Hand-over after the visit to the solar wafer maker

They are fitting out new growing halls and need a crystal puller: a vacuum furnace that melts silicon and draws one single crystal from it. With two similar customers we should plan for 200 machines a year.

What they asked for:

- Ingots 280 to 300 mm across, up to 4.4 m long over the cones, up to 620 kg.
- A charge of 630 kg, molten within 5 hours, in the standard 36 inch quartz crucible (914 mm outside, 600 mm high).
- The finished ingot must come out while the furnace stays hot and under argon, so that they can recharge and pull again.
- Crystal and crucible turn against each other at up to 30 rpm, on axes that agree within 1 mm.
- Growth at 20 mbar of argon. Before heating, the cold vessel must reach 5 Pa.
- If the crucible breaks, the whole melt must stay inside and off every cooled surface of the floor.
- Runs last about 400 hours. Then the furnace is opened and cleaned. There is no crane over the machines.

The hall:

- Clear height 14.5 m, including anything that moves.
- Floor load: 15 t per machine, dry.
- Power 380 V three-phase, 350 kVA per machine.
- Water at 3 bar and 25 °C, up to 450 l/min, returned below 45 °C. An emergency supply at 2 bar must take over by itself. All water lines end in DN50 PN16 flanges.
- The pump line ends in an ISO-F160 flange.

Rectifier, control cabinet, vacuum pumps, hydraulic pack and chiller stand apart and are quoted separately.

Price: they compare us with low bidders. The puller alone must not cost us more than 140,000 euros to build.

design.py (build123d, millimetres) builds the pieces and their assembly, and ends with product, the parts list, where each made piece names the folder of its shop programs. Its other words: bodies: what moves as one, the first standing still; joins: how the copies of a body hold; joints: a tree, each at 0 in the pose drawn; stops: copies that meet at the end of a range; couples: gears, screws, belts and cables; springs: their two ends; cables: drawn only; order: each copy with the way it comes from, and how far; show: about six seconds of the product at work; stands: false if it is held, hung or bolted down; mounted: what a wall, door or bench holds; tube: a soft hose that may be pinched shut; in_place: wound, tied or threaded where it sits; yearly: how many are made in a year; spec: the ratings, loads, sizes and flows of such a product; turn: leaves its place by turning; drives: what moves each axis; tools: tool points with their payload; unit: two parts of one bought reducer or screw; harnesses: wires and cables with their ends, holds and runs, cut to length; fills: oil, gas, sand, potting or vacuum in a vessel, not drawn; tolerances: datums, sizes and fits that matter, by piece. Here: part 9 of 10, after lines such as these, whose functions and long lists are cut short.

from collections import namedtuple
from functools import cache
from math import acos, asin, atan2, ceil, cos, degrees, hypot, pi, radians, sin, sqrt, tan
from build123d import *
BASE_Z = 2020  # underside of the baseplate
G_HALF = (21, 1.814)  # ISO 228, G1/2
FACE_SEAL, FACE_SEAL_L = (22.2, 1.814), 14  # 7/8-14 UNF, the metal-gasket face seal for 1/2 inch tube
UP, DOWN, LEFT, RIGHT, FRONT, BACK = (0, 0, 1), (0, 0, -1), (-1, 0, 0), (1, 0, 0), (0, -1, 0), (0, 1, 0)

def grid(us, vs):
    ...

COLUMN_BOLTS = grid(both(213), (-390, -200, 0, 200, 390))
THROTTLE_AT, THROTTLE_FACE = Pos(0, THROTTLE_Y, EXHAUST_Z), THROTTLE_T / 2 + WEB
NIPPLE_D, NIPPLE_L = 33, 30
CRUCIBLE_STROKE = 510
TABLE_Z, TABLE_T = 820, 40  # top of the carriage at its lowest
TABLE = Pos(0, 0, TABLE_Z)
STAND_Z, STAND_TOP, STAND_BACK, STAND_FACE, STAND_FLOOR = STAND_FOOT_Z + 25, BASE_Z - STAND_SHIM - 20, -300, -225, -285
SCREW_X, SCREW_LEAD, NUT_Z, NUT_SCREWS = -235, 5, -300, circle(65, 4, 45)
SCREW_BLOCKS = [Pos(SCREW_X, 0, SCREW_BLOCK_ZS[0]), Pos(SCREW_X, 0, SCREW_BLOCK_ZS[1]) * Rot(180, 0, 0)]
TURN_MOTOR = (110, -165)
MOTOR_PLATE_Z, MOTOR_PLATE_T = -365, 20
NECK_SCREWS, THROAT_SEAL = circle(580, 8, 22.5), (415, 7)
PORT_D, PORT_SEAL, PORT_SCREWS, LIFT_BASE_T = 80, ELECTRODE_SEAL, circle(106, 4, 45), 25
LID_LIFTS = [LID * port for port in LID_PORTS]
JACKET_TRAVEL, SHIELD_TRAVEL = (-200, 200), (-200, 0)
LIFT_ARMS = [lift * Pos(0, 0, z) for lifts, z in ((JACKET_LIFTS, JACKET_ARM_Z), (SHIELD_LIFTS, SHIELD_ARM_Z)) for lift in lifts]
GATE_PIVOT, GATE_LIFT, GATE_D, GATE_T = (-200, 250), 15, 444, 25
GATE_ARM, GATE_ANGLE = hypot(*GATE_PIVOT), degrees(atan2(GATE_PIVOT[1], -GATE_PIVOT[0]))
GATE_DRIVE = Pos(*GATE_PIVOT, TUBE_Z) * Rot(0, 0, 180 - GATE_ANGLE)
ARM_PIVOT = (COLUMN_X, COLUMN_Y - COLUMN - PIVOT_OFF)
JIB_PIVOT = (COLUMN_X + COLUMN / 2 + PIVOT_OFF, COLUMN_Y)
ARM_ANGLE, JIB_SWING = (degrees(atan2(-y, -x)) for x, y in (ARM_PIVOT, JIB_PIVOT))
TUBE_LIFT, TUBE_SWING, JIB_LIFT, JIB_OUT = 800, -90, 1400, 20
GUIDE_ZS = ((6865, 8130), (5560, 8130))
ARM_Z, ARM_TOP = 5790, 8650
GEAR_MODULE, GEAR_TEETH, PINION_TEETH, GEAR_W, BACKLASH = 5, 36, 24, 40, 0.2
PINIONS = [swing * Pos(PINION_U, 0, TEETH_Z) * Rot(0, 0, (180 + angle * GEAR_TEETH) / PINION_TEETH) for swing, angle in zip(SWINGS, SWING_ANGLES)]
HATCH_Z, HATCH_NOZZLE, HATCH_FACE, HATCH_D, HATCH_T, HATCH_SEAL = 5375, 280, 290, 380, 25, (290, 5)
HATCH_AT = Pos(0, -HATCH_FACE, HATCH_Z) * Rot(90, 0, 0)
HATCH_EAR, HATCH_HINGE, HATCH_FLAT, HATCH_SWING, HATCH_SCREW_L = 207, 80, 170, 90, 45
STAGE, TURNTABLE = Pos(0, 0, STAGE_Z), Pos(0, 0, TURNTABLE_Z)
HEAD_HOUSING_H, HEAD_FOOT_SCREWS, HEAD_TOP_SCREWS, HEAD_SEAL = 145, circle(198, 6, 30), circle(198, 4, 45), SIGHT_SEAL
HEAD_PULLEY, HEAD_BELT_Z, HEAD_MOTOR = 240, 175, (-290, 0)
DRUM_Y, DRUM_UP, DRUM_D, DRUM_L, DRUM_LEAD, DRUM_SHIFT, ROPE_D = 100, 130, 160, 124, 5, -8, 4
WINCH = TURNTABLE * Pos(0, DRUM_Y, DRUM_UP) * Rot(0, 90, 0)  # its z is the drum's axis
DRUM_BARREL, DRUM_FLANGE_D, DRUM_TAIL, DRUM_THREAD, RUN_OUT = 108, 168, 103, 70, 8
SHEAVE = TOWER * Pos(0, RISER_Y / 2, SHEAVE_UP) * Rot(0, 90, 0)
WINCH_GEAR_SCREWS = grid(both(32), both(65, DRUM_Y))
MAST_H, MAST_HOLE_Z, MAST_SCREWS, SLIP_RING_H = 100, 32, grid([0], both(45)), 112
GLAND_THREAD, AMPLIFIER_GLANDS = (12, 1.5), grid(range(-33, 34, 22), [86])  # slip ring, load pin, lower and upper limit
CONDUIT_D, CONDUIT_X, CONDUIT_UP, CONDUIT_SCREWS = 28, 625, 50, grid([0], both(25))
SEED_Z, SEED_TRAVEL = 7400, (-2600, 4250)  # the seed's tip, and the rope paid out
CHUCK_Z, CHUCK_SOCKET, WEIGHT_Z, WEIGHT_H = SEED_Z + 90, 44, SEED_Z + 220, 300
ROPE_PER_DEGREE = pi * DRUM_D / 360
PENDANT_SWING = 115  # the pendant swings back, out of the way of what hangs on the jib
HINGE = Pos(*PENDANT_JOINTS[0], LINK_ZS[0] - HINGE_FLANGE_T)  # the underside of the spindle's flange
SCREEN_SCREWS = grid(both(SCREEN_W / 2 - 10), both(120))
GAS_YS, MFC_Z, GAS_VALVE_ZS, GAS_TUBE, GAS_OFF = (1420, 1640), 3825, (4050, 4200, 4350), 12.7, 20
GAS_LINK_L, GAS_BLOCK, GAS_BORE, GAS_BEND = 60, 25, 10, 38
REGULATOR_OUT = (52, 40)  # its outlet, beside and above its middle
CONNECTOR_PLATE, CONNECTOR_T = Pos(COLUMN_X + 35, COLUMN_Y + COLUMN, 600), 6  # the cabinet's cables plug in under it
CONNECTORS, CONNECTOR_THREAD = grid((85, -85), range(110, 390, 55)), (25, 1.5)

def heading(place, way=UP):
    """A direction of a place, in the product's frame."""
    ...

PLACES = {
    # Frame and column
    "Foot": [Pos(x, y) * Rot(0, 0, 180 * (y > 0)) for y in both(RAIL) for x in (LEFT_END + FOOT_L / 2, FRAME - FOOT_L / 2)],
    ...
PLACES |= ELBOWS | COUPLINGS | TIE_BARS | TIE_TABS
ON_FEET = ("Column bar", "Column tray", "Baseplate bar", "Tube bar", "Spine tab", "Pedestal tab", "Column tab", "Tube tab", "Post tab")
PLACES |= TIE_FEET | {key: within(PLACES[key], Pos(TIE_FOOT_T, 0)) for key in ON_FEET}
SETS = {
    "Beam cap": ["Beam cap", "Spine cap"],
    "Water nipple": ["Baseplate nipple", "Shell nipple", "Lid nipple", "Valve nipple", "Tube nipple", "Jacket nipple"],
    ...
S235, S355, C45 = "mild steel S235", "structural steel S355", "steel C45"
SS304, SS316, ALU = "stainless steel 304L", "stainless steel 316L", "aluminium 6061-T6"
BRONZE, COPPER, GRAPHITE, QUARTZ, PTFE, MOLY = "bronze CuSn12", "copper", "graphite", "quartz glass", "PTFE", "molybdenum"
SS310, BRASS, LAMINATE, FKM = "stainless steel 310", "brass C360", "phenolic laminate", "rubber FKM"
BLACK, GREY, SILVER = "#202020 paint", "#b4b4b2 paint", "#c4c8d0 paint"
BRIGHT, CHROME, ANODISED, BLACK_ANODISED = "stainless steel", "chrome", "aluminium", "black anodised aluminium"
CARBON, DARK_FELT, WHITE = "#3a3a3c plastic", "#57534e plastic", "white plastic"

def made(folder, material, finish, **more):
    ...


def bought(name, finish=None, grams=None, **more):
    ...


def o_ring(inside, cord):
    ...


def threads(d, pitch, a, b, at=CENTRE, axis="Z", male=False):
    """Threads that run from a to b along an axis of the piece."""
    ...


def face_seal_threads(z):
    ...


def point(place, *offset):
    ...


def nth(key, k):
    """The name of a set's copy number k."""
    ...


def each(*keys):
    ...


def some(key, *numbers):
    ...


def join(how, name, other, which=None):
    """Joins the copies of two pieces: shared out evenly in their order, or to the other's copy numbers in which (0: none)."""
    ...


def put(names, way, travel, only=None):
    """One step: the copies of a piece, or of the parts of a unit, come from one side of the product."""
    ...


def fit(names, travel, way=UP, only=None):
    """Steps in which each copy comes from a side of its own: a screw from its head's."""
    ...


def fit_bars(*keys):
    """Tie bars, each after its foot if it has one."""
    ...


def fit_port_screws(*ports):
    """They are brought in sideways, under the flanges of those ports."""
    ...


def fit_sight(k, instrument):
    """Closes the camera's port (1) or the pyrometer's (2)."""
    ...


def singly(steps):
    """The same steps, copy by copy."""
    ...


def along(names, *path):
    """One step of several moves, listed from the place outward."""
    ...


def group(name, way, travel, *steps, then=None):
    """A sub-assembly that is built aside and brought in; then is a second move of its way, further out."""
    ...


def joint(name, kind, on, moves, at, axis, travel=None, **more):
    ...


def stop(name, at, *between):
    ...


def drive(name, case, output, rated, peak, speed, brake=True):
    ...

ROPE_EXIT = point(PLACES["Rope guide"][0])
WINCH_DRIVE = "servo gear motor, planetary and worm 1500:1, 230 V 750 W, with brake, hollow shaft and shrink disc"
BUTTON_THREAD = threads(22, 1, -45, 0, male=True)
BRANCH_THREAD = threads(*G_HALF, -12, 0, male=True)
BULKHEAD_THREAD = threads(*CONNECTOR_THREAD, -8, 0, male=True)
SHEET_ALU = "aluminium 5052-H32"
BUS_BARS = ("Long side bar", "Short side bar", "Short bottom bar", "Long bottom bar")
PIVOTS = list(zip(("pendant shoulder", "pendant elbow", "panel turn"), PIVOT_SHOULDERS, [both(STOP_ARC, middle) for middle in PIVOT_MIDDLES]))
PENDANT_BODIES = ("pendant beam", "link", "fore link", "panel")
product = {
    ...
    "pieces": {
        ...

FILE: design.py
        "Drum switch": bought("vacuum-tight inductive proximity switch M12x1, range 4, welded case with sealing collar, 24 V 0.3 W", CHROME, 40,
            threads=threads(12, 1, -21, -2, male=True)),
        "Traverse nut": made("traverse_nut", BRONZE, "bronze", threads=threads(DRUM_THREAD, DRUM_LEAD, 72, 100)),
        "Winch gearbox": bought(WINCH_DRIVE, SILVER, 27000, threads=threads(8, 1.25, 0, 20, WINCH_GEAR_SCREWS)),
        "Winch motor": bought(WINCH_DRIVE, BLACK, 6500),
        "Winch output": bought(WINCH_DRIVE, "steel", 1000),
        "Tower": made("tower", ALU, ANODISED),
        "Tower seal": bought("FKM square cord ring 3 x 990", "black rubber", 16, material=FKM),
        "Tower cover": made("tower_cover", ALU, ANODISED),
        "Load pin": bought("flanged load measuring pin 30, 30 kN, hermetic, 10 V bridge 350 ohm", BRIGHT, 1300),
        "Sheave": made("sheave", SS304, BRIGHT),
        "Mast": made("mast", ALU, ANODISED, threads=threads(30, 1.5, MAST_H - 25, MAST_H)),
        "Amplifier box": made("amplifier_box", ALU, ANODISED),
        "Amplifier board": made("amplifier_board", "FR4", "green plastic"),
        "Amplifier lid": made("amplifier_lid", ALU, ANODISED),
        "Cable gland": bought("EMC cable gland M12x1.5 for 3 to 6.5", CHROME, 12, threads=threads(*GLAND_THREAD, -6, 0, male=True)),
        "Cable saddle": bought("cable tie saddle for a screw M4", WHITE, 4, material="PA6"),
        "Slip ring": bought("slip ring 24 ways, 400 V 10 A", ANODISED, 900, threads=threads(6, 1, SLIP_RING_H - 14, SLIP_RING_H, CONDUIT_SCREWS)),
        "Slip ring rotor": bought("slip ring 24 ways, 400 V 10 A", "blackened steel", 400, threads=threads(30, 1.5, -20, 0, male=True)),
        "Conduit": made("conduit", SS304, BRIGHT),
        "Conduit clamp": made("conduit_clamp", ALU, ANODISED),
        "Conduit bush": bought("push-in rubber grommet for the end of a conduit 28 x 2", "grey rubber", 2, material="rubber"),
        "Seed weight": made("seed_weight", MOLY, "steel", threads=threads(30, 2, -35, -5, male=True)),
        "Seed chuck": made("seed_chuck", GRAPHITE, CARBON, threads=threads(30, 2, WEIGHT_Z - CHUCK_Z - CHUCK_SOCKET, WEIGHT_Z - CHUCK_Z)),
        "Seed pin": made("seed_pin", MOLY, "steel"),
        "Chuck ring": made("chuck_ring", GRAPHITE, CARBON),
        "Crystal": bought("silicon seed crystal 16, with the ingot grown on it", "#7d828c steel", 320000, material="silicon", prop=True),
        # Pendant, water headers and gas panel
        "Pendant socket": made("pendant_socket", S235, BLACK),
        "Pendant spindle": made("pendant_spindle", S355, GREY),
        "Hinge circlip": bought("circlip DIN 471 70x2.5", "blackened steel", 22, material="spring steel", flexible=True),
        "Pendant sleeve": made("pendant_sleeve", S235, GREY),
        "Pendant pivot": made("pendant_pivot", S235, GREY),
        "Panel pivot": made("panel_pivot", S235, GREY),
        "Friction washer": made("friction_washer", "acetal (POM)", "grey plastic"),
        "Stop pin": bought("ISO2338 12x26"),
        "Pivot cap": made("pivot_cap", ALU, GREY),
        "Circlip": bought("circlip DIN 471 40x1.75", "blackened steel", 6, material="spring steel", flexible=True),
        "Pendant beam": made("pendant_beam", S235, GREY),
        "Pendant link": made("pendant_link", S235, GREY),
        "Pendant fore link": made("pendant_fore_link", S235, GREY),
        "Panel rim": made("panel_rim", SHEET_ALU, GREY),
        "Panel face": made("panel_face", SHEET_ALU, GREY),
        "Panel back": made("panel_back", SHEET_ALU, GREY),
        "Panel tab": made("panel_tab", SHEET_ALU, GREY),
        "Standoff": bought("STANDOFF M4x10"),
        "Panel board": made("panel_board", "FR4", "green plastic"),
        "Touch screen": bought("panel PC with 19 inch touch screen, 24 V 45 W", "#18181a plastic", 6000, material="ABS",
            threads=threads(4, 0.7, 0, 7.5, SCREEN_SCREWS)),
        "Power lamp": bought("pilot lamp D22, 24 V 0.5 W", WHITE, 40, material="PC", threads=BUTTON_THREAD),
        "Reset button": bought("illuminated mushroom button D22 yellow, 24 V", "#c8c030 plastic", 60, material="PC", threads=BUTTON_THREAD),
        "Start button": bought("push button D22 green, 24 V", "#127a48 plastic", 50, material="PC", threads=BUTTON_THREAD),
        "Stop button": bought("latching emergency stop button D22 red, 24 V", "#b02030 plastic", 70, material="PC", threads=BUTTON_THREAD),
        "Signal lamp": bought("signal lamp with buzzer 70, D22, 24 V 3 W", "#c4c4c4 plastic", 220, material="PC", threads=BUTTON_THREAD),
        "Button nut": bought("ring nut M22x1", "black plastic", 4, material="PA6", threads=threads(22, 1, 0, 8)),
        "Panel handle": made("panel_handle", SS304, BRIGHT),
        "Supply header": made("supply_header", SS304, BLACK),
        "Return header": made("return_header", SS304, BLACK),
        "Electrode header": made("electrode_header", SS304, BLACK),
        "Header top": made("header_top", SS304, BLACK),
        "Safety valve": bought("safety valve G1/2, 4 bar", CHROME, 220, threads=BRANCH_THREAD),
        "Header stay": made("header_stay", S235, BLACK),
        "Header arm": made("header_arm", S235, BLACK),
        "Branch valve": bought("ball valve G1/2 with swivel hose elbow DN16", CHROME, 450, threads=BRANCH_THREAD),
        "Flow monitor": bought("flow and temperature monitor G1/2 with check valve and swivel hose elbow DN16, CANopen, 24 V 0.5 W", CHROME, 600,
            threads=BRANCH_THREAD),
        "Spare valve": bought("ball valve G1/2 with plug", CHROME, 300, threads=BRANCH_THREAD),
        "Water sensor": bought("flow, pressure and temperature sensor G1/2, 24 V 1 W", BRIGHT, 280, threads=BRANCH_THREAD),
        "Water main": made("water_main", SS304, BLACK),
        "Check valve": bought("three-piece spring check valve DN50 PN16, stainless, with butt-weld ends", BLACK, 2000, material=SS304),
        "Water flange": made("water_flange", SS304, BLACK),
        "Standpipe": made("standpipe", SS304, BLACK),
        "Cross pipe": made("cross_pipe", SS304, BRIGHT),
        "Gas plate": made("gas_plate", S235, BLACK),
        "Flow controller": bought("argon mass flow controller 200 l/min, face-seal ends, 24 V 8 W", SILVER, 3500, threads=face_seal_threads(120)),
        "Gas valve": bought("solenoid diaphragm valve 1/2 inch, female and male face-seal ends, 24 V 6 W", BRIGHT, 780,
            threads=face_seal_threads(45)[:1] + threads(*FACE_SEAL, -43 - GAS_LINK_L, FACE_SEAL_L - 45 - GAS_LINK_L, [(-GAS_OFF, 0)])),
        "Gas gland": bought("face-seal weld gland 1/2 inch with nut and gasket, 316L", BRIGHT, 75, threads=threads(*FACE_SEAL, 2, FACE_SEAL_L)),
        "Gas riser": made("gas_riser", SS316, BRIGHT),
        "Gas manifold": made("gas_manifold", SS316, BRIGHT),
        "Gas feed": made("gas_feed", SS316, BRIGHT),
        "Pipe bar": made("pipe_bar", SS304, BRIGHT),
        "Unit pad": made("unit_pad", S235, BLACK),
        "Argon regulator": bought("argon line regulator 0 to 6 bar with gauge and filter, face-seal outlet", BRIGHT, 2200,
            threads=threads(*FACE_SEAL, REGULATOR_OUT[1], REGULATOR_OUT[1] + FACE_SEAL_L, [(-GAS_OFF, REGULATOR_OUT[0])], male=True)),
        "Air regulator": bought("air filter regulator G1/2 with pressure switch, 24 V", BLACK, 1300),
        "Air filter bowl": bought("air filter regulator G1/2 with pressure switch, 24 V", WHITE, 250),
        "Seat switch": bought("inductive switch M30, range 15, on its bracket, 24 V 1 W", SILVER, 450),
        "Oil block": bought("hydraulic manifold with two 4/3 solenoid valves NG6, 24 V 30 W, and a sealed relief valve for the jib's lift", "blackened steel", 9000),
        "Signal box": bought("EtherCAT field module, 8 x M12, 24 V 16 A", SILVER, 600, material="aluminium"),
        "Connector plate": made("connector_plate", S235, BLACK, threads=threads(*CONNECTOR_THREAD, -CONNECTOR_T, 0, CONNECTORS)),
        "Bulkhead socket": bought("M23 signal feed-through, 12 poles, M25x1.5", CHROME, 90, threads=BULKHEAD_THREAD),
        "Power socket": bought("M23 power feed-through, 8 poles with leading earth, M25x1.5", CHROME, 110, threads=BULKHEAD_THREAD),
        "Earth stud": bought("weld-on earthing boss 40 with stud M8 and serrated nut, stainless", BRIGHT, 86),
        # Pieces that several modules use
        "Beam cap": made("beam_cap", S235, BLACK),
        "Water nipple": made("water_nipple", SS304, BRIGHT, threads=threads(*G_HALF, 0, NIPPLE_L)),
        "Hose elbow": bought("swivel hose elbow G1/2, DN16, with crimp ferrule", BRIGHT, 190, threads=BRANCH_THREAD),
        "Water coupling": bought("self-sealing quick coupling G1/2 with hose elbow DN16, its plug with thermal relief", BRIGHT, 420, threads=BRANCH_THREAD),
        "Tie bar": made("tie_bar", SS304, BLACK),
        "Tie tab": made("tie_tab", SS304, BLACK),
        "Tie foot": made("tie_foot", SS304, BLACK),
        "KF50 port": made("kf50_port", SS316, BRIGHT),
        "Proximity switch": bought("inductive proximity switch M12x1, flush, range 4, with lock nut, 24 V 0.3 W", CHROME, 30,
            threads=threads(12, 1, -21, 0, male=True)),
        "Drive pulley": made("drive_pulley", SS304, BRIGHT),
        "Motor key": bought("parallel key DIN 6885 A 6x6x28", "steel", 8),
        "Claw": made("shell_claw", SS304, BRIGHT),
        "Header cap": made("header_cap", SS304, BLACK),
        "Nut M24": bought("ISO4032 M24"),
        "Washer M8": bought("ISO7089 M8"),
        "Set screw M6x10": bought("ISO4026 M6x10"),
        **{name: bought("ISO4762 " + name.split()[1]) for name in SETS if name.startswith("Screw M")},
        **{name: o_ring(*name.split()[1].split("x")) for name in SETS if name.startswith("O-ring")},
    },
    "bodies": {
        "frame": each("Foot"),
        "throttle": each("Throttle spindle", "Throttle vane", "Vane screw", "Throttle output"),
        "carriage": each("Rail block", "Rail block screw", "Ball nut", "Ball nut screw", "Nut bracket", "Nut bracket screw", "Saddle", "Table",
            "Table cheek", "Spindle housing", "Spindle housing screw", "Crucible seal", "Spindle bearing outer", "Crucible belt", "Motor post",
            "Post top screw", "Post bottom screw", "Motor plate", "Crucible motor", "Crucible motor screw", "Water union", "Water union screw",
            "Shaft tube", "Belt guard", "Guard screw", "Crucible bellows") + some("Bellows flange", 1) + some("Bellows seal", 1)
            + some("Bellows screw", 1, 2, 3, 4, 5, 6) + some("Washer M8", 4, 5, 6, 7),
        "lift screw": each("Screw bearing inner", "Ball screw", "Lift output"),
        "crucible": each("Spindle bearing inner", "Crucible shaft", "Spindle key", "Crucible pulley", "Spindle nut", "Water union rotor",
            "Spindle spacer", "Support rod", "Crucible tray", "Susceptor petal", "Crucible"),
        "crucible motor": each("Crucible drive pulley", "Crucible motor shaft", "Crucible motor key", "Crucible set screw"),
        "jacket": each("Jacket slider", "Jacket arm screw", "Jacket pipe", "Jacket ring", "Jacket plug", "Jacket inner cone", "Jacket outer cone") +
            each("Jacket divider") + some("Lift arm", 1, 2) + some("Rod seal", 1, 2) + some("Rod nut", 1, 2) + each("Jacket nipple", "Jacket coupling"),
        "shield": each("Shield slider", "Shield arm screw", "Shield rod", "Shield carrier", "Heat shield", "Shield felt", "Shield liner") +
            some("Lift arm", 3, 4) + some("Rod seal", 3, 4) + some("Rod nut", 3, 4),
        "tube": each("Arm spine", "Arm beam", "Arm stile", "Arm web", "Web rib", "Tube foot", "Tube wall", "Tube jacket", "Tube baffle",
            "Tube nipple", "Tube elbow", "Tube port", "Pump valve", "Tube inlet", "Spine bar", "Arm tray", "Tube bar", "Tube bar foot",
            "Tube flange", "Tube cover", "Tube cover screw", "Tube bracket", "Bracket bolt", "Nut plate", "Hatch nozzle", "Hatch seal",
            "Hatch fork", "Hatch pin", "Hatch lug", "Hatch switch", "Tube tab", "Tube tab foot", "Spine tab foot",
            "Sight nozzle", "Sight seal", "Sight pane", "Sight cushion", "Sight ring", "Sight screw",
            "Stage post", "Levelling nut", "Stage bellows", "Stage", "Stage seal", "Head housing", "Head housing screw", "Head seal",
            "Head bearing outer", "Head motor plate", "Head plate screw", "Head motor", "Head motor screw", "Head belt", "Slip ring", "Conduit",
            "Conduit clamp", "Conduit bush", "Conduit screw", "Conduit set screw", "Spine tab", "Seat flag") +
                     some("Signal box", 1) + some("Throat seal", 4) + each("Shaft bush") +
            some("Thrust washer", 1) + some("Swing gearbox", 1) + some("Drive seat", 1) + some("Swing drive screw", 1, 2, 3,
            4) + some("Thrust hub", 1) + some("Swing hub", 1, 2) + some("Spine cap", 1) + some("Unit pad", 4) + some("Unit screw", 7, 8)
            + some("Grease nipple", 6, 7, 8) + some("Gauge ring", 4, 5) + some("Gauge clamp", *range(7, 11)) + some("Vacuum gauge", 2),
        "gate": each("Gate", "Gate shield", "Gate shield screw", "Gate arm", "Gate screw", "Gate spindle", "Gate actuator hub"),
        "gate lifter": each("Gate actuator", "Gate cylinder rod"),
        "jib": each("Jib spine", "Jib web", "Jib flange", "Jib sole", "Jib eye", "Jib tail", "Jib hub", "Jib bearing outer") + some("Thrust washer", 2) +
            some("Swing gearbox", 2) + some("Drive seat", 2) + some("Swing drive screw", 5, 6, 7, 8)
            + some("Spine cap", 2, 3) + some("Grease nipple", 9, 10),
        "tube lifter": each("Tube cylinder rod", "Tube lift shaft", "Shaft cap", "Shaft cap screw") + some("Swing gear", 1) + some("Shaft pin", 1) +
            some("Thrust race", 1),
        "jib lifter": each("Jib cylinder rod", "Jib lift shaft", "Jib collar", "Rod pin") + some("Swing gear", 2) + some("Shaft pin", 2, 3) +
            some("Thrust race", 2) + each("Jib bearing inner"),
        "tube pinion": some("Swing pinion", 1) + some("Swing output", 1) + some("Pinion key", 1),
        "jib pinion": some("Swing pinion", 2) + some("Swing output", 2) + some("Pinion key", 2),
        "hatch": each("Hatch"),
        "hatch screw": each("Hatch screw"),
        "head": each("Head bearing inner", "Head nut", "Head shaft", "Rope guide", "Head pulley", "Head screw", "Turntable", "Rope seal",
            "Block screw", "Counterweight", "Counterweight screw", "Winch block", "Winch pot", "Pot seal", "Pot end seal", "Pot screw",
            "Pot end screw", "Pot cap", "Winch seal", "Winch bearing outer", "Traverse nut", "Traverse screw", "Winch gearbox", "Winch motor",
            "Winch gearbox screw", "Tower", "Tower screw", "Tower seal", "Tower cover", "Tower cover screw", "Load pin", "Sheave bearing inner",
            "Mast", "Mast screw", "Amplifier box", "Amplifier screw", "Slip ring rotor", "Drum switch", "Load pin seal", "Load pin screw",
            "Amplifier board", "Amplifier board screw", "Amplifier lid", "Amplifier lid screw", "Cable gland", "Cable saddle", "Saddle screw",
            "Head spacer", "Drum switch seal"),
        "head motor": each("Head motor shaft", "Head motor key", "Head drive pulley", "Head set screw"),
        "winch": each("Winch bearing inner", "Spline shaft", "Winch output"),
        "drum": each("Spline nut", "Spline nut screw", "Drum", "Anchor screw"),
        "sheave": each("Sheave", "Sheave bearing outer"),
        "seed": each("Seed weight", "Seed chuck", "Seed pin", "Chuck ring", "Crystal"),
        "pendant beam": each("Pendant beam", "Pendant spindle", "Hinge stop", "Hinge circlip")
            + [nth(key, 1) for key in ("Pendant sleeve", "Pendant pivot", "Friction washer", "Stop pin", "Pivot cap", "Circlip")],
        "link": each("Pendant link") + some("Pendant sleeve", 2) + some("Pendant pivot", 2) + some("Friction washer", 2) + some("Stop pin", 2) +
            some("Pivot cap", 2) + some("Circlip", 2),
        "fore link": each("Pendant fore link") + some("Pendant sleeve", 3, 4) + some("Pivot cap", 3, 4),
        "panel": each("Panel pivot", "Panel rim", "Panel face", "Panel back", "Panel tab", "Panel back screw", "Panel pivot screw", "Touch screen",
            "Screen screw", "Power lamp", "Reset button", "Start button", "Stop button", "Signal lamp", "Button nut", "Panel handle", "Handle screw",
            "Standoff", "Panel board", "Panel board screw")
            + some("Friction washer", 3) + some("Stop pin", 3) + some("Circlip", 3),
    },
    # Screws and nuts on what turns are set with thread locker, of a vacuum grade inside. G1/2 fittings come with their sealing rings,
    # and the nipples on the jacket's pipes and the neck's outlet are set with thread sealant
    "joins": [
        # Frame and column
        *join("weld", "Foot", "Sill"), *join("weld", "Post", "Sill"),
        *join("weld", "Post", "Front beam", (1, 1)), *join("weld", "Post", "Rear beam", (0, 0, 1, 1)),
        *join("weld", "Beam cap", "Sill", (1, 0, 2, 0) * 2), *join("weld", "Beam cap", "Front beam", (0, 1, 0, 0) * 2),
        *join("weld", "Beam cap", "Rear beam", (0, 0, 0, 1) * 2),
        *[seam for rail in ("Side rail", "Drive rail") for k in (1, 2) for seam in join("weld", rail, "Sill", (k, k))],
        *join("weld", "Side rail", "Front beam", (0, 0, 1, 1)), *join("weld", "Side rail", "Rear beam", (0, 0, 1, 1)),
        *join("weld", "Knee", "Post", (2, 4, 2, 4, 1)), *join("weld", "Knee", "Sill", (1, 2)),
        *join("weld", "Knee", "Front beam", (0, 0, 1, 0, 1)), *join("weld", "Knee", "Rear beam", (0, 0, 0, 1)),
        *join("weld", "Diagonal", "Post", (1, 2)), *join("weld", "Diagonal", "Side rail", (3, 4)),
        *join("weld", "Outrigger brace", "Post", [1]), *join("weld", "Outrigger brace", "Sill", [1]),
        *join("weld", "Rear brace", "Post", [3]), *join("weld", "Rear brace", "Rear beam"),
        *join("weld", "Mid rail", "Post", [4]), *join("weld", "Mid rail", "Rear brace"),
        *join("weld", "Deck gusset", "Side rail", (3, 4, 4, 3)),
        *join("weld", "Deck gusset", "Front beam", (1, 1)), *join("weld", "Deck gusset", "Rear beam", (0, 0, 1, 1)),
        *join("weld", "Deck pad", "Side rail", (4, 0, 0, 3, 3, 0, 0, 4)), *join("weld", "Deck pad", "Rear beam", (0, 1, 1)),
        *join("weld", "Deck pad", "Front beam", (0, 0, 0, 0, 0, 1, 1)),
        *join("weld", "Pedestal tube", "Column flange", (1, 1)), *join("weld", "Pedestal tube", "Column flange", (2, 2)),
        *join("weld", "Pedestal tie", "Pedestal tube", (1, 1, 1)), *join("weld", "Pedestal tie", "Sill", [2]),
        *join("weld", "Pedestal tie", "Mid rail", (0, 1)), *join("weld", "Pedestal tie", "Rear beam", (0, 0, 1)),
        *join("weld", "Column tube", "Column flange", (3, 3)), *join("weld", "Column tube", "Column cap"),
        *join("weld", "Column tube", "Column tube", [2]), *join("weld", "Pedestal tube", "Pedestal tube", [2]),
        *join("weld", "Foot gusset", "Column flange", [1] * 12 + [3] * 12),
        *join("weld", "Head gusset", "Column flange", [2] * 12), *join("weld", "Head gusset", "Column cap", [0] * 12 + [1] * 6),
        # Baseplate, electrodes and exhaust
        *join("weld", "Baseplate cover", "Baseplate"), *join("weld", "Baseplate nipple", "Baseplate cover"),
        *join("weld", "Exhaust drop", "Exhaust flange", (1, 2)), *join("weld", "Exhaust drop", "Exhaust branch"),
            *join("weld", "Exhaust branch", "Collector"),
        *join("weld", "Collector cap", "Collector"), *join("weld", "Collector mouth", "Collector"), *join("weld", "Exhaust main", "Collector mouth"),
        *join("weld", "Exhaust main", "Exhaust flange", [3]), *join("weld", "Exhaust tail", "Exhaust flange", [4]),
        *join("weld", "Exhaust tail", "Exhaust outlet"), *join("weld", "Exhaust outlet", "Exhaust flange", [5]),
        *join("press", "Throttle output", "Throttle spindle"), *join("solder", "Electrode tube", "Water head"),
        *join("weld", "Cleaning port", "Collector"),
        *[seam for k, bar in enumerate(BUS_BARS, 1) for seam in join("solder", bar, "Bus clamp", [k])],  # silver-brazed by torch
        # Crucible drive
        *join("weld", "Stand pad", "Drive rail", (1, 1)), *join("weld", "Stand foot", "Stand"), *join("weld", "Stand head", "Stand"),
        *join("weld", "Table", "Saddle"), *join("weld", "Table cheek", "Saddle"), *join("weld", "Table cheek", "Table"),
        *join("press", "Screw bearing outer", "Screw block"), *join("press", "Screw bearing inner", "Ball screw"),
            *join("press", "Lift output", "Ball screw"),
        *join("press", "Spindle bearing outer", "Spindle housing"), *join("press", "Spindle bearing inner", "Crucible shaft"),
        *join("press", "Shaft tube", "Water union"), *join("weld", "Crucible bellows", "Bellows flange", [1]),
        # Shells and hot zone
        *[seam for k, shell in enumerate(("Lower", "Main"), 1) for skin in ("wall", "jacket") for flange in ("Foot flange", "Seat flange")
          for seam in join("weld", f"{shell} {skin}", flange, [k])],
        *join("weld", "Shell nipple", "Lower jacket", (1, 1)), *join("weld", "Shell nipple", "Main jacket", (0, 0, 1, 1)),
        *join("weld", "Probe port", "Lower wall"), *join("weld", "Probe port", "Lower jacket"),
        *join("weld", "Pyrometer port", "Main wall"), *join("weld", "Pyrometer port", "Main jacket"),
        *join("weld", "Shell baffle", "Lower wall", [1]), *join("weld", "Shell baffle", "Main wall", (0, 1, 1, 1, 1, 1)),
        *join("clamp", "Probe clamp", "Probe port", (1, 1)), *join("clamp", "Probe clamp", "Probe blank"),
        *join("weld", "Shell lug", "Main jacket"), *join("weld", "Shell lug", "Seat flange", (2, 2, 2)),
        *join("weld", "Joint lug", "Lower jacket"), *join("weld", "Joint lug", "Seat flange", (1, 1, 1)),
        *join("rests", "Shaft sleeve", "Spill tray"), *join("rests", "Post sleeve", "Spill tray"),
        *join("rests", "Spill tray", "Baseplate"), *join("rests", "Bottom felt", "Spill tray"), *join("rests", "Lower liner", "Bottom felt"),
        *join("rests", "Lower felt", "Bottom felt"), *join("rests", "Main liner", "Lower liner"), *join("rests", "Main felt", "Lower felt"),
        *join("rests", "Top cover", "Main liner"), *join("rests", "Top felt", "Top cover"),
        *join("rests", "Support rod", "Crucible shaft"), *join("rests", "Crucible tray", "Support rod"),
        *join("rests", "Susceptor petal", "Crucible tray"), *join("rests", "Crucible", "Susceptor petal"),
        # Lid, its lifts and the isolation valve
        *join("weld", "Inner head", "Foot flange", [3]), *join("weld", "Outer head", "Foot flange", [3]),
        *join("weld", "Neck wall", "Inner head"), *join("weld", "Neck jacket", "Outer head"),
        *join("weld", "Neck wall", "Neck flange"), *join("weld", "Neck jacket", "Neck flange"), *join("weld", "Lid inlet", "Neck flange"),
        *[seam for port in ("Lid port", "Gauge port", "Window nozzle") for head in ("Inner head", "Outer head") for seam in join("weld", port, head)],
        *join("weld", "Lid rib", "Outer head"), *join("weld", "Lid rib", "Neck jacket"), *join("weld", "Lid nipple", "Outer head", [1]),
        *join("weld", "Neck outlet", "Neck flange"),
        *join("clamp", "Gauge clamp", "Gauge port", (1, 1, 2, 2)), *join("clamp", "Gauge clamp", "Relief port", (0, 0, 0, 0, 1, 1)),
        *join("clamp", "Gauge clamp", "Vacuum gauge", (1, 1)), *join("clamp", "Gauge clamp", "Relief valve", (0, 0, 1, 1, 2, 2)),
        *join("clamp", "Probe clamp", "Vent port", (0, 0, 1, 1)),
        *join("weld", "Jacket post", "Lift base", (1, 2)), *join("weld", "Shield post", "Lift base", (3, 4)),
        *join("weld", "Jacket bellows", "Lift base", (1, 2)), *join("weld", "Shield bellows", "Lift base", (3, 4)),
        *[seam for piece in ("Jacket pipe", "Jacket plug", "Jacket inner cone", "Jacket outer cone") for seam in join("weld", piece, "Jacket ring")],
        *join("weld", "Jacket inner cone", "Jacket outer cone"), *join("weld", "Jacket divider", "Jacket inner cone"),
        *join("weld", "Lid baffle", "Inner head"), *join("weld", "Valve baffle", "Valve wall"), *join("snap", "Gland bush", "Gate gland"),
        *join("rests", "Heat shield", "Shield carrier"), *join("rests", "Shield felt", "Heat shield"), *join("rests", "Shield liner", "Heat shield"),
        *[seam for skin in ("Valve wall", "Valve jacket") for piece in ("Valve floor", "Valve rim", "Relief port", "Vent port")
            for seam in join("weld", skin, piece)],
        *join("weld", "Valve nipple", "Valve jacket"), *join("weld", "Gate gland", "Valve cover"), *join("weld", "Gate spindle", "Gate arm"),
        *join("press", "Gate actuator hub", "Gate spindle"),
        # Lifts, swing arm and jib
        *join("weld", "Guide pad", "Column tube", (1, 1, 1, 1, 1)), *join("weld", "Guide pad", "Column tube", (0, 0, 2, 2, 2)),
        *join("weld", "Hanger pad", "Column tube", [1]), *join("weld", "Hanger cheek", "Hanger plate"),
        *join("press", "Hanger pin", "Hanger pad"), *join("press", "Hanger pin", "Hanger plate"),
        *join("press", "Thrust hub", "Shaft bush", [1]), *join("press", "Swing hub", "Shaft bush", (2, 3)),
        *join("press", "Foot pin", "Jib cylinder"),
        *join("press", "Jib bearing outer", "Jib hub"), *join("weld", "Seat flag", "Swing hub", [1]),
        *join("press", "Shaft pin", "Swing gear", (1, 2)), *join("press", "Shaft pin", "Jib collar", (0, 0, 1)),
            *join("press", "Rod pin", "Jib lift shaft"),
        *join("press", "Shaft pin", "Tube lift shaft", [1]), *join("press", "Shaft pin", "Jib lift shaft", (0, 1, 1)),
        *join("press", "Swing pinion", "Swing output"),
        *join("weld", "Thrust hub", "Arm spine", [1]), *join("weld", "Swing hub", "Arm spine", (1, 1)), *join("weld", "Spine cap", "Arm spine", [1]),
        *join("weld", "Arm beam", "Arm spine"), *join("weld", "Arm web", "Arm spine"), *join("weld", "Arm web", "Arm stile"),
            *join("weld", "Web rib", "Arm web"),
        *[seam for piece in ("Arm stile", "Arm web") for beams in ((1, 2), (2, 3)) for seam in join("weld", piece, "Arm beam", beams)],
        *join("weld", "Drive seat", "Arm beam", [1]), *join("weld", "Drive seat", "Jib tail", (0, 1)),
        *join("weld", "Jib hub", "Jib spine"), *join("weld", "Spine cap", "Jib spine", (0, 1, 1)), *join("weld", "Jib flange", "Jib spine"),
        *join("weld", "Jib web", "Jib spine"), *join("weld", "Jib flange", "Jib web"), *join("weld", "Jib sole", "Jib web"), *join("weld", "Jib sole", "Jib spine"),
        *join("weld", "Jib eye", "Jib sole", [1]), *join("weld", "Jib eye", "Jib web", (0, 1)), *join("weld", "Jib tail", "Jib spine"),
        # Receiving tube
        *[seam for skin in ("Tube wall", "Tube jacket") for piece in ("Tube foot", "Tube flange", "Hatch nozzle", "Sight nozzle", "Tube port")
            for seam in join("weld", skin, piece)],
        *join("weld", "Tube baffle", "Tube wall"), *join("weld", "Tube nipple", "Tube jacket"), *join("weld", "Tube bracket", "Tube jacket"),
        *join("weld", "Tube inlet", "Tube cover"), *join("clamp", "Gauge clamp", "Tube port", [0] * 6 + [1, 1, 2, 2]),
        *join("clamp", "Gauge clamp", "Vacuum gauge", [0] * 6 + [2, 2]), *join("clamp", "Gauge clamp", "Pump valve", [0] * 8 + [1, 1]),
        *join("weld", "Hatch fork", "Hatch nozzle"), *join("weld", "Hatch lug", "Hatch nozzle"), *join("press", "Hatch pin", "Hatch fork"),
        # Pull head
        *join("weld", "Stage post", "Tube cover"), *join("weld", "Stage bellows", "Tube cover"), *join("weld", "Stage bellows", "Stage"),
        *join("press", "Head bearing outer", "Head housing"), *join("press", "Head bearing inner", "Head shaft"),
        *join("press", "Rope guide", "Head shaft"), *join("press", "Conduit bush", "Conduit"),
        *join("press", "Winch bearing outer", "Winch pot"), *join("press", "Winch bearing inner", "Spline shaft"),
            *join("press", "Winch output", "Spline shaft"),
        *join("press", "Sheave bearing outer", "Sheave"), *join("press", "Sheave bearing inner", "Load pin"),
        *join("rests", "Chuck ring", "Seed chuck"),
        # Pendant, water headers and gas panel
        *join("weld", "Pendant bracket", "Column tube", [1]), *join("weld", "Pendant socket", "Pendant bracket"),
        *join("weld", "Pendant spindle", "Pendant sleeve", [1]), *join("press", "Hinge stop", "Pendant spindle"),
        *join("snap", "Hinge circlip", "Pendant spindle"),
        *join("weld", "Pendant sleeve", "Pendant beam", [1]), *join("weld", "Pendant pivot", "Pendant beam", [1]),
        *join("weld", "Pendant sleeve", "Pendant link", (0, 1)), *join("weld", "Pendant pivot", "Pendant link", (0, 1)),
        *join("weld", "Pendant sleeve", "Pendant fore link", (0, 0, 1, 1)),
        *join("press", "Stop pin", "Pendant pivot", (1, 2)), *join("press", "Stop pin", "Panel pivot", (0, 0, 1)),
        *join("weld", "Panel face", "Panel rim"), *join("weld", "Panel tab", "Panel rim"), *join("press", "Standoff", "Panel rim"),
        *join("press", "Pivot cap", "Pendant sleeve"),
        *join("snap", "Circlip", "Pendant pivot", (1, 2)), *join("snap", "Circlip", "Panel pivot", (0, 0, 1)),
        *[seam for k, name in enumerate(("Supply", "Return", "Electrode"), 1) for end in ("Header cap", "Header top")
          for seam in join("weld", f"{name} header", end, [k])],
        *join("weld", "Header stay", "Post", (3, 3)), *join("weld", "Header stay", "Supply header"),
        *join("weld", "Header arm", "Beam cap", [3]), *join("weld", "Header arm", "Post", (0, 4, 4, 4)),
        *join("weld", "Header arm", "Electrode header", (1, 1)), *join("weld", "Header arm", "Return header", (0, 0, 1, 1)),
        *join("weld", "Check valve", "Supply header", [1]), *join("weld", "Check valve", "Standpipe", (0, 1)),
        *join("weld", "Check valve", "Water main", (1, 2)), *join("weld", "Water main", "Water flange", (1, 2)),
        *join("weld", "Check valve", "Return header", (0, 0, 1)), *join("weld", "Check valve", "Electrode header", (0, 0, 0, 1)),
        *join("weld", "Check valve", "Water flange", (0, 0, 3, 4)),
        *join("weld", "Standpipe cap", "Standpipe"), *join("weld", "Cross pipe", "Standpipe"), *join("weld", "Cross pipe", "Supply header"),
        *join("weld", "Gas plate", "Column tube"), *join("weld", "Pipe bar", "Column tube"), *join("weld", "Connector plate", "Pedestal tube", [2]),
        *join("weld", "Unit pad", "Column tube", (2, 2, 1, 0, 2, 0, 2, 2)), *join("weld", "Unit pad", "Arm beam", (0, 0, 0, 3)),
        *join("weld", "Unit pad", "Pedestal tube", (0, 0, 0, 0, 0, 1)), *join("weld", "Unit pad", "Valve floor", [0] * 8 + [1]),
        *join("weld", "Gas riser", "Riser gland"), *join("weld", "Gas feed", "Feed gland"),  # orbital welds
        *join("weld", "Manifold gland", "Gas manifold"), *join("weld", "Gas feed", "Gas manifold"), *join("weld", "Pump port", "Connector plate"),
        *join("weld", "Earth stud", "Pedestal tube", (2, 2)), *join("weld", "Earth stud", "Column tube", (0, 0, 2)),
        *join("weld", "Earth stud", "Side rail", (0, 0, 0, 4)), *join("weld", "Earth stud", "Baseplate", (0, 0, 0, 0, 1)),
        # Tie bars
        *join("weld", "Sill bar", "Sill", (2, 2)), *join("weld", "Side rail bar", "Side rail", [2]), *join("weld", "Post bar", "Post", [4]),
        *[seam for bars in ON_FEET for seam in join("weld", bars, f"{bars} foot")],
        *join("weld", "Column bar foot", "Pedestal tube", [2]), *join("weld", "Column bar foot", "Column tube", (0, 2, 2, 2, 2)),
        *join("weld", "Riser bar", "Pedestal tube", [1]), *join("weld", "Riser bar", "Column tube", [0] + [1] * 5),
        *join("weld", "Column tray foot", "Column tube", (2, 1, 2)), *join("weld", "Loop bar", "Column tube", [1]),
        *join("weld", "Jib bar", "Column tube", [2]), *join("weld", "Pedestal tab foot", "Pedestal tube", (2, 1, 1)),
        *join("weld", "Column tab foot", "Column tube", (1, 2, 2, 2)), *join("weld", "Arm tray", "Arm beam", [3]),
        *[seam for bars, piece in (("Front tray", "Mid rail"), ("Rail comb", "Mid rail"), ("Rear tray", "Mid rail"),
                                   ("Baseplate bar foot", "Baseplate cover"), ("Deck bar", "Rear beam"),
                                   ("Gate tab", "Valve jacket"), ("Spine bar", "Arm spine"), ("Tube bar foot", "Tube jacket"),
                                   ("Stand tab", "Stand"), ("Gas tab", "Gas plate"), ("Valve tab", "Valve floor"), ("Spine tab foot", "Arm spine"),
                                   ("Tube tab foot", "Tube jacket"))
          for seam in join("weld", bars, piece)],
        *join("weld", "Rail tab", "Drive rail", (1, 1)), *join("weld", "Post tab foot", "Post", (3, 4)), *join("weld", "Lift tab", "Lift base", (1, 2)),
    ],
    "joints": [
        joint("throttle", "hinge", "frame", "throttle", point(THROTTLE_AT), UP, (0, 90)),
        joint("crucible lift", "slide", "frame", "carriage", (STAND_FACE, 0, TABLE_Z), UP, (0, CRUCIBLE_STROKE)),
        joint("lift screw", "hinge", "frame", "lift screw", point(SCREW_BLOCKS[0]), UP),
        joint("crucible turn", "hinge", "carriage", "crucible", point(TABLE), UP),
        joint("crucible motor", "hinge", "carriage", "crucible motor", point(TABLE, *TURN_MOTOR, MOTOR_PLATE_Z), UP),
        joint("shield lift", "slide", "frame", "shield", point(LIFT_ARMS[3], 90, 0, 45), UP, SHIELD_TRAVEL),
        joint("jacket lift", "slide", "frame", "jacket", point(LIFT_ARMS[1], 90, 0, 45), UP, JACKET_TRAVEL, after={"shield lift": SHIELD_TRAVEL[0]}),
        joint("gate lift", "slide", "frame", "gate lifter", point(GATE_DRIVE), UP, (-GATE_LIFT, 0), after={"gate swing": -2 * GATE_ANGLE}),
        joint("gate swing", "hinge", "gate lifter", "gate", point(GATE_DRIVE), UP, (-2 * GATE_ANGLE, 0)),
        joint("tube lift", "slide", "frame", "tube lifter", (*ARM_PIVOT, GUIDE_ZS[0][0]), UP, (0, TUBE_LIFT)),
        joint("tube swing", "hinge", "tube lifter", "tube", (*ARM_PIVOT, ARM_Z), UP, (TUBE_SWING, 0), after={"tube lift": TUBE_LIFT}),
        joint("tube pinion", "hinge", "tube", "tube pinion", point(PINIONS[0]), UP),
        joint("jib lift", "slide", "frame", "jib lifter", (*JIB_PIVOT, GUIDE_ZS[1][0]), UP, (0, JIB_LIFT)),
        joint("jib swing", "hinge", "jib lifter", "jib", (*JIB_PIVOT, ARM_Z), UP, (JIB_SWING, JIB_OUT),
              after={"tube lift": TUBE_LIFT, "tube swing": TUBE_SWING, "jib lift": 300}),
        joint("jib pinion", "hinge", "jib", "jib pinion", point(PINIONS[1]), UP),
        joint("hatch screw", "screw", "tube", "hatch screw", point(HATCH_AT, HATCH_EAR, 0, 0), FRONT, (0, 360 * 26), pitch=1.75, comes_out=True),
        joint("hatch", "hinge", "tube", "hatch", point(HATCH_AT, -HATCH_EAR, 0, HATCH_T / 2), DOWN, (0, HATCH_SWING),
            after={"hatch screw": 360 * 26}, holds_by="hand"),
        joint("seed turn", "hinge", "tube", "head", point(STAGE), UP),
        joint("head motor", "hinge", "tube", "head motor", point(STAGE, *HEAD_MOTOR, HEAD_HOUSING_H), UP),
        joint("winch", "hinge", "head", "winch", point(WINCH), RIGHT, [end / ROPE_PER_DEGREE for end in SEED_TRAVEL]),
        joint("drum traverse", "slide", "winch", "drum", point(WINCH), RIGHT, [end / ROPE_PER_DEGREE * DRUM_LEAD / 360 for end in SEED_TRAVEL]),
        joint("sheave", "hinge", "head", "sheave", point(SHEAVE), RIGHT),
        joint("seed lift", "cord", "head", "seed", ROPE_EXIT, DOWN, SEED_TRAVEL),
        # The pendant's own weight presses its pivots onto their friction washers, and so keeps it where the hand leaves it
        joint("pendant swing", "hinge", "frame", "pendant beam", point(HINGE), UP, (0, PENDANT_SWING), holds_by="hand"),
        *[joint(name, "hinge", on, moves, point(at), UP, ends, holds_by="hand")
            for (name, at, ends), on, moves in zip(PIVOTS, PENDANT_BODIES, PENDANT_BODIES[1:])],
    ],

    "stops": [
        stop("crucible lift", 0, "Saddle-1", "Screw block-1"), stop("crucible lift", CRUCIBLE_STROKE, "Saddle-1", "Screw block-2"),
        *[stop("shield lift", end, "Shield slider-1", "Shield slide-1") for end in SHIELD_TRAVEL],
        *[stop("jacket lift", end, "Jacket slider-1", "Jacket slide-1") for end in JACKET_TRAVEL],
        *[stop("gate lift", end, "Gate cylinder rod-1", "Gate cylinder-1") for end in (-GATE_LIFT, 0)],
        stop("tube lift", 0, "Tube foot-1", "Valve cover-1"), stop("tube lift", TUBE_LIFT, "Tube cylinder rod-1", "Tube cylinder-1"),
        *[stop("jib lift", end, "Jib cylinder rod-1", "Jib cylinder-1") for end in (0, JIB_LIFT)],
        stop("hatch", 0, "Hatch-1", "Hatch nozzle-1"), stop("hatch", HATCH_SWING, "Hatch-1", "Hatch fork-1"),
            stop("hatch screw", 0, "Hatch screw-1", "Hatch-1"),
        *[stop("pendant swing", end, nth("Hinge stop", 1), "Pendant socket-1") for end in (0, PENDANT_SWING)],
        *[stop(name, end, f"Stop pin-{k}", f"Pendant sleeve-{k + 1}") for k, (name, _, ends) in enumerate(PIVOTS, 1) for end in ends],
    ],
    "couples": [
        {"follows": "lift screw", "drive": "crucible lift", "ratio": -360 / SCREW_LEAD, "between": ["Ball screw-1", "Ball nut-1"], "unit": True},
        {"follows": "crucible motor", "drive": "crucible turn", "between": ["Drive pulley-1", "Crucible pulley-1"],
            "belt": "Crucible belt-1"},
        {"follows": "tube pinion", "drive": "tube swing", "ratio": GEAR_TEETH / PINION_TEETH, "between": ["Swing pinion-1", "Swing gear-1"]},
        {"follows": "jib pinion", "drive": "jib swing", "ratio": GEAR_TEETH / PINION_TEETH, "between": ["Swing pinion-2", "Swing gear-2"]},
        {"follows": "head motor", "drive": "seed turn", "between": ["Drive pulley-2", "Head pulley-1"], "belt": "Head belt-1"},
        {"follows": "drum traverse", "drive": "winch", "ratio": DRUM_LEAD / 360, "between": ["Drum-1", "Traverse nut-1"]},
        {"follows": "seed lift", "drive": "winch", "ratio": ROPE_PER_DEGREE, "drum": "Drum-1"},
    ],
    "springs": [
        {"copy": "Crucible bellows-1", "from": ["carriage", (0, 0, TABLE_Z + 25)], "to": ["frame", (0, 0, BASE_Z - 25)]},
        *[{"copy": copy, "from": ["frame", point(lift, 0, 0, LIFT_BASE_T)], "to": [copy.split()[0].lower(), point(arm)]}
          for copy, lift, arm in zip(each("Jacket bellows", "Shield bellows"), LID_LIFTS, LIFT_ARMS)],
    ],
    "drives": [
        drive("throttle", "Throttle motor-1", "Throttle output-1", 10, 15, 45),
        drive("crucible lift", "Lift gearbox-1", "Lift output-1", 30000, 45000, 3.3),  # 1.27 N m x 75 x 0.5 on a lead of 5, held to the nut's rating
        drive("crucible turn", "Crucible motor-1", "Crucible motor shaft-1", 150, 300, 210, False),  # 2.39 N m x 25 x 3 x 0.88
        drive("shield lift", "Shield slide-1", "Shield slider-1", 4000, 6000, 5),  # 0.19 N m x 50 x 0.4 on a lead of 5; its twin runs in step
        drive("jacket lift", "Jacket slide-1", "Jacket slider-1", 4000, 6000, 5),
        drive("gate lift", "Gate cylinder-1", "Gate cylinder rod-1", 1600, 1870, 20),  # bore 63 at 6 bar
        drive("gate swing", "Gate actuator-1", "Gate actuator hub-1", 20, 24, 30, False),
        drive("tube lift", "Tube cylinder-1", "Tube cylinder rod-1", 80000, 100000, 20),  # bore 160 at 40 bar
        drive("jib lift", "Jib cylinder-1", "Jib cylinder rod-1", 40000, 50000, 20),  # bore 80 at 80 bar, before the manifold's relief valve is set
        drive("tube swing", "Swing gearbox-1", "Swing output-1", 450, 700, 5),  # 0.38 N m x 1200 x 0.7 x 36 / 24, at 1500 rpm
        drive("jib swing", "Swing gearbox-2", "Swing output-2", 450, 700, 5),
        drive("seed turn", "Head motor-1", "Head motor shaft-1", 80, 200, 210, False),  # 1.27 N m x 25 x 240 / 72 x 0.88
        drive("winch", "Winch gearbox-1", "Winch output-1", 1400, 2000, 12),  # 2.39 N m x 1500 x 0.4: 17 kN and 1000 mm/min at the rope
    ],
    "order": [
        # Frame and column
        *put("Foot", UP, 200), *put("Sill", UP, 200), *put("Side rail", UP, 200, (1, 2)), *put("Drive rail", UP, 200), *put("Post", UP, 200),
        *put("Front beam", UP, 200), *put("Rear beam", UP, 200), *put("Side rail", UP, 200, (3, 4)),
        *put("Beam cap", RIGHT, 50, range(1, 5)), *put("Beam cap", LEFT, 50, range(5, 9)),
        *put("Knee", FRONT, 200, (1, 3, 5)), *put("Knee", BACK, 200, (2, 4)), *put("Diagonal", LEFT, 500, [1]), *put("Diagonal", RIGHT, 200, [2]),
        *put("Outrigger brace", FRONT, 200), *put("Rear brace", BACK, 200), *put("Mid rail", BACK, 200),
        *put("Deck gusset", UP, 100), *put("Deck pad", UP, 50), *put("Pedestal tie", BACK, 100),
        *group("pedestal", BACK, 400,
               *put("Column flange", UP, 100, [1]), *put("Pedestal tube", UP, 100, [1]), *put("Pedestal tube", BACK, 500, [2]),
               *put("Column flange", UP, 100, [2]), *fit("Foot gusset", 100, RIGHT, range(1, 13)), *fit("Head gusset", 100, RIGHT, range(1, 13))),
        *group("column", UP, 200,
               *put("Column flange", UP, 100, [3]), *put("Column tube", UP, 100, [1]), *put("Column tube", BACK, 500, [2]),
                   *put("Column cap", UP, 100),
               *fit("Foot gusset", 100, RIGHT, range(13, 25)), *fit("Head gusset", 100, RIGHT, range(13, 19)),
               *fit("Guide pad", 100, FRONT), *fit("Hanger pad", 100, FRONT)),
        *[{"put": [copy], "path": [(0, 0, 150), (x, 0, 0)]} for copy, (x, _) in zip(each("Column bolt"), COLUMN_BOLTS)],
        *singly(fit("Column nut", 200)),
        *fit_bars("Sill bar", "Side rail bar", "Front tray", "Rail comb", "Rear tray", "Post bar", "Deck bar", "Column bar", "Column tray",
                  "Riser bar", "Loop bar", "Jib bar", "Pedestal tab", "Rail tab", "Post tab", "Column tab"),
        *put("Connector plate", BACK, 50), *fit("Pump port", 100), *fit("Bulkhead socket", 50), *fit("Power socket", 50),
        # Crucible drive
        *put("Stand pad", UP, 200),
        *group("crucible drive", UP, 1900,
               *put("Stand", UP, 100), *put("Stand foot", DOWN, 50), *put("Stand head", UP, 50), *fit_bars("Stand tab"),
               *put(("Profile rail", "Rail block"), RIGHT, 100), *fit("Rail screw", 100),
               *group("ball screw", RIGHT, 200,
                      *put(("Ball screw", "Ball nut"), UP, 100), *put("Nut bracket", UP, 900), *fit("Ball nut screw", 250),
                      *fit(("Screw bearing outer", "Screw bearing inner"), 250, DOWN), *fit("Screw block", 250, DOWN),
                      *put(("Lift gearbox", "Lift output"), DOWN, 150)),
               *fit("Screw block screw", 200), *fit("Lift gearbox screw", 100), *fit("Proximity switch", 100),
               *group("carriage", RIGHT, 100, *put("Saddle", UP, 100), *put("Table", RIGHT, 50), *put("Table cheek", DOWN, 320)),
               *fit("Rail block screw", 400), *fit("Nut bracket screw", 400),
               *group("spindle", DOWN, 10,
                      *put("Spindle housing", UP, 100), *put(("Spindle bearing outer", "Spindle bearing inner"), UP, 200, [1]),
                      *put("Spindle spacer", DOWN, 150), *put(("Spindle bearing outer", "Spindle bearing inner"), DOWN, 100, [2]),
                      *put("Crucible seal", UP, 150), then=(400, 0, 0)),
               *fit("Spindle housing screw", 330), *put("Crucible shaft", UP, 1600), *singly(put("Spindle key", RIGHT, 200)),
               *along("Crucible pulley", (0, 0, -90), (400, 0, 0)), *along("Spindle nut", (0, 0, -40), (400, 0, 0)),
               *singly(put("Motor post", DOWN, 320)), *singly(fit("Post top screw", 100)),
               *group("turning drive", DOWN, 20,
                      *put("Motor plate", UP, 100), *put(("Crucible motor", "Crucible motor shaft"), DOWN, 150),
                      *put("Washer M8", UP, 50, range(4, 8)), *fit("Crucible motor screw", 100),
                      *put("Crucible motor key", RIGHT, 100), *put("Crucible drive pulley", UP, 100), *fit("Crucible set screw", 100),
                      then=(400, 0, 0)),
               *singly(fit("Post bottom screw", 50)), {"put": each("Crucible belt"), "in_place": "wound"},
               *group("water union", DOWN, 1700, *put(("Water union", "Water union rotor"), UP, 100), *put("Shaft tube", UP, 200)),
               *fit("Water union screw", 300), *put("Belt guard", RIGHT, 400), *fit("Guard screw", 100), *put("Bellows seal", UP, 1300, [1]),
               *group("bellows", UP, 1300, *put("Crucible bellows", UP, 100), *fit("Bellows flange", 50, DOWN)),
               *singly(fit("Bellows screw", 100, only=range(1, 7))), *put("Bellows seal", UP, 50, [2])),
        *singly(fit("Stand screw", 300, only=(1, 2))),
        # Baseplate, electrodes and exhaust
        *group("baseplate", UP, 1500,
               *put("Baseplate", UP, 100), *put("Baseplate cover", DOWN, 100), *fit("Baseplate nipple", 100),
               *fit_bars("Baseplate bar"), *put("Centring ring", DOWN, 100, (1, 2)),
               *group("exhaust", DOWN, 100,
                      *put("Collector", UP, 100), *fit("Collector cap", 50), *fit("Collector mouth", 50), *fit("Exhaust branch", 100),
                      *fit("Exhaust drop", 150), *put("Exhaust flange", UP, 50, (1, 2)), *fit("Cleaning port", 100),
                      *fit("Centring ring", 100, only=(5, 6)), *fit("Cleaning cover", 100), *fit("Cleaning screw", 100)),
               *singly(fit("Exhaust screw", 100, only=range(1, 17))),
               *put("Electrode seal", UP, 100, (1, 3, 5, 7)), *put("Electrode bush", UP, 150), *put("Electrode seal", UP, 100, (2, 4, 6, 8)),
               *put("Electrode", UP, 400), *singly(put("Electrode washer", DOWN, 300)), *singly(put("Electrode nut", DOWN, 300))),
        *fit("Baseplate screw", 200), *put("Stand shim", LEFT, 200), *fit("Stand screw", 300, only=(3, 4)),
        *singly(fit("Bellows screw", 300, only=range(7, 13))),
        *put("Bus beam", BACK, 150), *put("Washer M8", DOWN, 200, (1, 2, 3)), *fit("Bus beam screw", 200),
        *[step for k, bar in enumerate(BUS_BARS, 1) for step in group(
            f"bus bar {k}", DOWN, 260, *put(bar, UP, 50), *put("Bus clamp", UP, 50, [k]))],
        *singly(along("Bus clamp screw", (77, 0, 0), (0, 0, -230))), *fit("Bus bar screw", 200), *fit("Exhaust main", 900),
        *[step for k in range(1, 5) for step in group(
            f"water head {k}", DOWN, 330, *put("Water head", UP, 50, [k]), *put("Electrode tube", UP, 100, [k]),
            *put("Water head seal", UP, 350, [k]), then=(0, 300 if k in (2, 3) else -300, 0))],
        *singly(fit("Electrode elbow", 80)), *put("Exhaust flange", BACK, 50, [3]), *put("Centring ring", BACK, 100, [3]),
        *group("throttle", BACK, 200,
               *put("Throttle body", UP, 100), *put("Throttle spindle", UP, 260), *put("Throttle seal", UP, 50), *put("Throttle vane", BACK, 150),
               *put(("Throttle motor", "Throttle output"), UP, 60), *along("Throttle motor screw", (0, 0, 30), (0, 150, 0)),
               {"put": each("Vane screw"), "path": [(25, 0, 0), (0, 150, 0)]}),
        *put("Centring ring", BACK, 200, [4]),
        *group("outlet", BACK, 300,
               *put("Exhaust tail", UP, 100), *put("Exhaust flange", FRONT, 50, [4]), *put("Exhaust outlet", DOWN, 250),
                   *put("Exhaust flange", DOWN, 50, [5])),
        *fit("Exhaust screw", 60, only=range(17, 33)),
        *along("Terminal box", (0, 55, 0), (0, 0, 450)), *singly(fit("Terminal screw", 250)),
        # Shells and hot zone
        *put("Shell seal", UP, 100, [1]),
        *group("lower shell", UP, 300,
               *put("Foot flange", UP, 100, [1]), *put("Lower wall", UP, 100), *put("Shell baffle", UP, 300, [1]), *put("Lower jacket", UP, 500),
               *put("Seat flange", UP, 100, [1]), *fit("Shell nipple", 100, only=(1, 2)), *fit("Probe port", 150),
               *fit("Joint lug", 100, RIGHT)),
        *singly(put("Shell claw", UP, 200)), *singly(fit("Shell claw screw", 200)),
        *put("Spill tray", UP, 600), *put("Bottom felt", UP, 400), *put("Shaft sleeve", UP, 400), *put("Post sleeve", UP, 400),
        *put("Lower liner", UP, 400), *put("Lower felt", UP, 400),
        *put("Heater post", UP, 550), *put("Bottom heater", UP, 300),
        *group("side heater", UP, 300, *put("Side heater", UP, 100), *fit("Heater leg", 100, RIGHT), *fit("Leg bolt", 100)),
        *fit("Heater bolt", 300), *put("Support rod", UP, 1700), *put("Crucible tray", UP, 1000), *put("Susceptor petal", UP, 900),
            *put("Crucible", UP, 900),
        *put("Main liner", UP, 900), *put("Main felt", UP, 1200), *put("Top cover", UP, 100), *put("Top felt", UP, 100),
            *put("Shell seal", UP, 1300, [2]),
        *group("main shell", UP, 1300,
               *put("Foot flange", UP, 100, [2]), *put("Main wall", UP, 100), *singly(put("Shell baffle", UP, 1200, range(2, 7))),
               *put("Main jacket", UP, 1400), *put("Seat flange", UP, 100, [2]), *fit("Shell nipple", 100, only=(3, 4)), *fit("Shell lug", 100, RIGHT),
               *fit("Pyrometer port", 200), *fit("Port seal", 200, only=[6]), *fit_sight(2, "Pyrometer"), *fit_port_screws(6)),
        *put("Joint claw", UP, 300), *fit("Joint claw screw", 300),
        *put("Shell seal", UP, 100, [3]),
        # Lid, its lifts and the isolation valve
        *group("lid", UP, 800,
               *put("Foot flange", UP, 100, [3]), *put("Inner head", UP, 100), *put("Neck wall", UP, 100), *put("Lid baffle", UP, 300),
               *put("Outer head", UP, 700),
               *put("Neck jacket", UP, 200), *put("Neck flange", UP, 50), *fit("Lid port", 400), *fit("Gauge port", 300), *fit("Window nozzle", 300),
               *fit("Lid rib", 300, RIGHT), *fit("Neck outlet", 100), *fit("Lid nipple", 300), *fit("Lid inlet", 100, DOWN),
               *fit("Window gasket", 100, only=[1]), *fit("Window pane", 100), *fit("Window gasket", 100, only=[2]), *fit("Window frame", 100),
               *fit("Window screw", 100), *fit("Port seal", 200, only=range(1, 6)), *fit_sight(1, "Camera"),
               *[step for k, (kind, n) in enumerate(grid(("Jacket", "Shield"), (1, 2)), 1) for step in group(
                   f"lid lift {k}", UP, 200, *put("Lift base", UP, 50, [k]), *put(f"{kind} post", UP, 50, [n]),
                   *(put("Lift tab", DOWN, 50, [k]) if kind == "Jacket" else ()),
                   *fit((f"{kind} slide", f"{kind} slider"), 300, LEFT, [n]), *put(f"{kind} bellows", UP, 800, [n]),
                   *fit(f"{kind} slide screw", 100, only=range(4 * n - 3, 4 * n + 1)), *put("Rod seal", UP, 400, [k]), *put("Lift arm", UP, 400, [k]),
                   *fit(f"{kind} arm screw", 150, only=range(4 * n - 3, 4 * n + 1)))],
               *fit_port_screws(1, 2, 3, 4, 5),
               *group("cooling jacket", DOWN, 1200,
                      *put("Jacket ring", UP, 100), *fit("Jacket plug", 50), *put("Jacket inner cone", DOWN, 100),
                          *put("Jacket divider", DOWN, 100), *put("Jacket outer cone", DOWN, 600),
                      *put("Jacket pipe", UP, 50)),
               *group("heat shield", DOWN, 1500,
                      *put("Shield carrier", UP, 100), *put("Shield rod", UP, 100),
                      *put("Heat shield", UP, 1600), *put("Shield felt", UP, 1600), *put("Shield liner", UP, 1600)),
               *put("Rod nut", UP, 400), *fit("Jacket nipple", 50)),
        *put("Lid claw", UP, 300), *fit("Lid claw screw", 300), *put("Throat seal", UP, 700, [1]),
        *group("valve", UP, 700,
               *put("Valve floor", UP, 100), *put("Valve wall", UP, 100), *put("Valve baffle", UP, 200), *put("Valve jacket", UP, 300),
               *put("Valve rim", UP, 100),
               *fit("Relief port", 100), *fit("Vent port", 100), *fit("Valve nipple", 100), *fit_bars("Gate tab", "Valve tab"),
               *put("Throat seal", UP, 300, [2]), *put("Valve seal", UP, 100),
               *group("gate", UP, 300, *put("Gate arm", UP, 100), *put("Gate spindle", UP, 100), *put("Gate", DOWN, 100), *fit("Gate screw", 100),
                      *put("Gate shield", DOWN, 50), *fit("Gate shield screw", 50)),
               *group("valve cover", UP, 400, *put("Valve cover", UP, 100), *put("Gate gland", UP, 200), *put("Gland seal", UP, 100),
                      *put("Gland bush", DOWN, 50, [1]), *put("Gland bush", UP, 50, [2])),
               *fit("Valve screw", 100), *fit("Seat pin", 100), *fit("Gate post", 100), *put(("Gate actuator", "Gate actuator hub"), UP, 200),
               *group("gate cylinder", UP, 100,
                      *put("Gate yoke", UP, 100), *put(("Gate cylinder", "Gate cylinder rod"), UP, 100),
                          *fit("Gate yoke screw", 100, only=range(3, 7))),
               *fit("Gate yoke screw", 100, only=(1, 2))),
        *[{"put": [copy], "path": [(0, 0, -60), (x / 4, 3 * y, 0)]} for copy, (x, y) in zip(each("Neck screw"), NECK_SCREWS)],
        *fit("Gauge ring", 30, only=(1, 2, 3)), *fit("Vacuum gauge", 30, only=[1]), *fit("Relief valve", 30),
        *fit("Gauge clamp", 80, BACK, range(1, 7)),
        *fit("Probe ring", 50), *fit("Probe blank", 50), *fit("Probe clamp", 60, BACK),
        # Lifts, swing arm and jib
        *fit("Lower guide", 100, FRONT), *fit("Upper guide", 100, FRONT), *fit("Guide screw", 250),
        *[{"put": [copy], "turn": {"at": point(bush), "axis": heading(bush, BACK), "angle": 90}, "from": UP, "travel": 250}
          for copy, bush in zip(each("Guide bush"), PLACES["Guide bush"])],
        *group("hanger", FRONT, 100, *put("Hanger plate", FRONT, 50), *put("Hanger cheek", FRONT, 50)), *fit("Hanger screw", 250),
        *put("Hanger pin", FRONT, 100),
        *along(("Jib cylinder", "Jib cylinder rod"), (0, 0, 170), (400, 0, 0)), *fit("Foot pin", 200, DOWN),
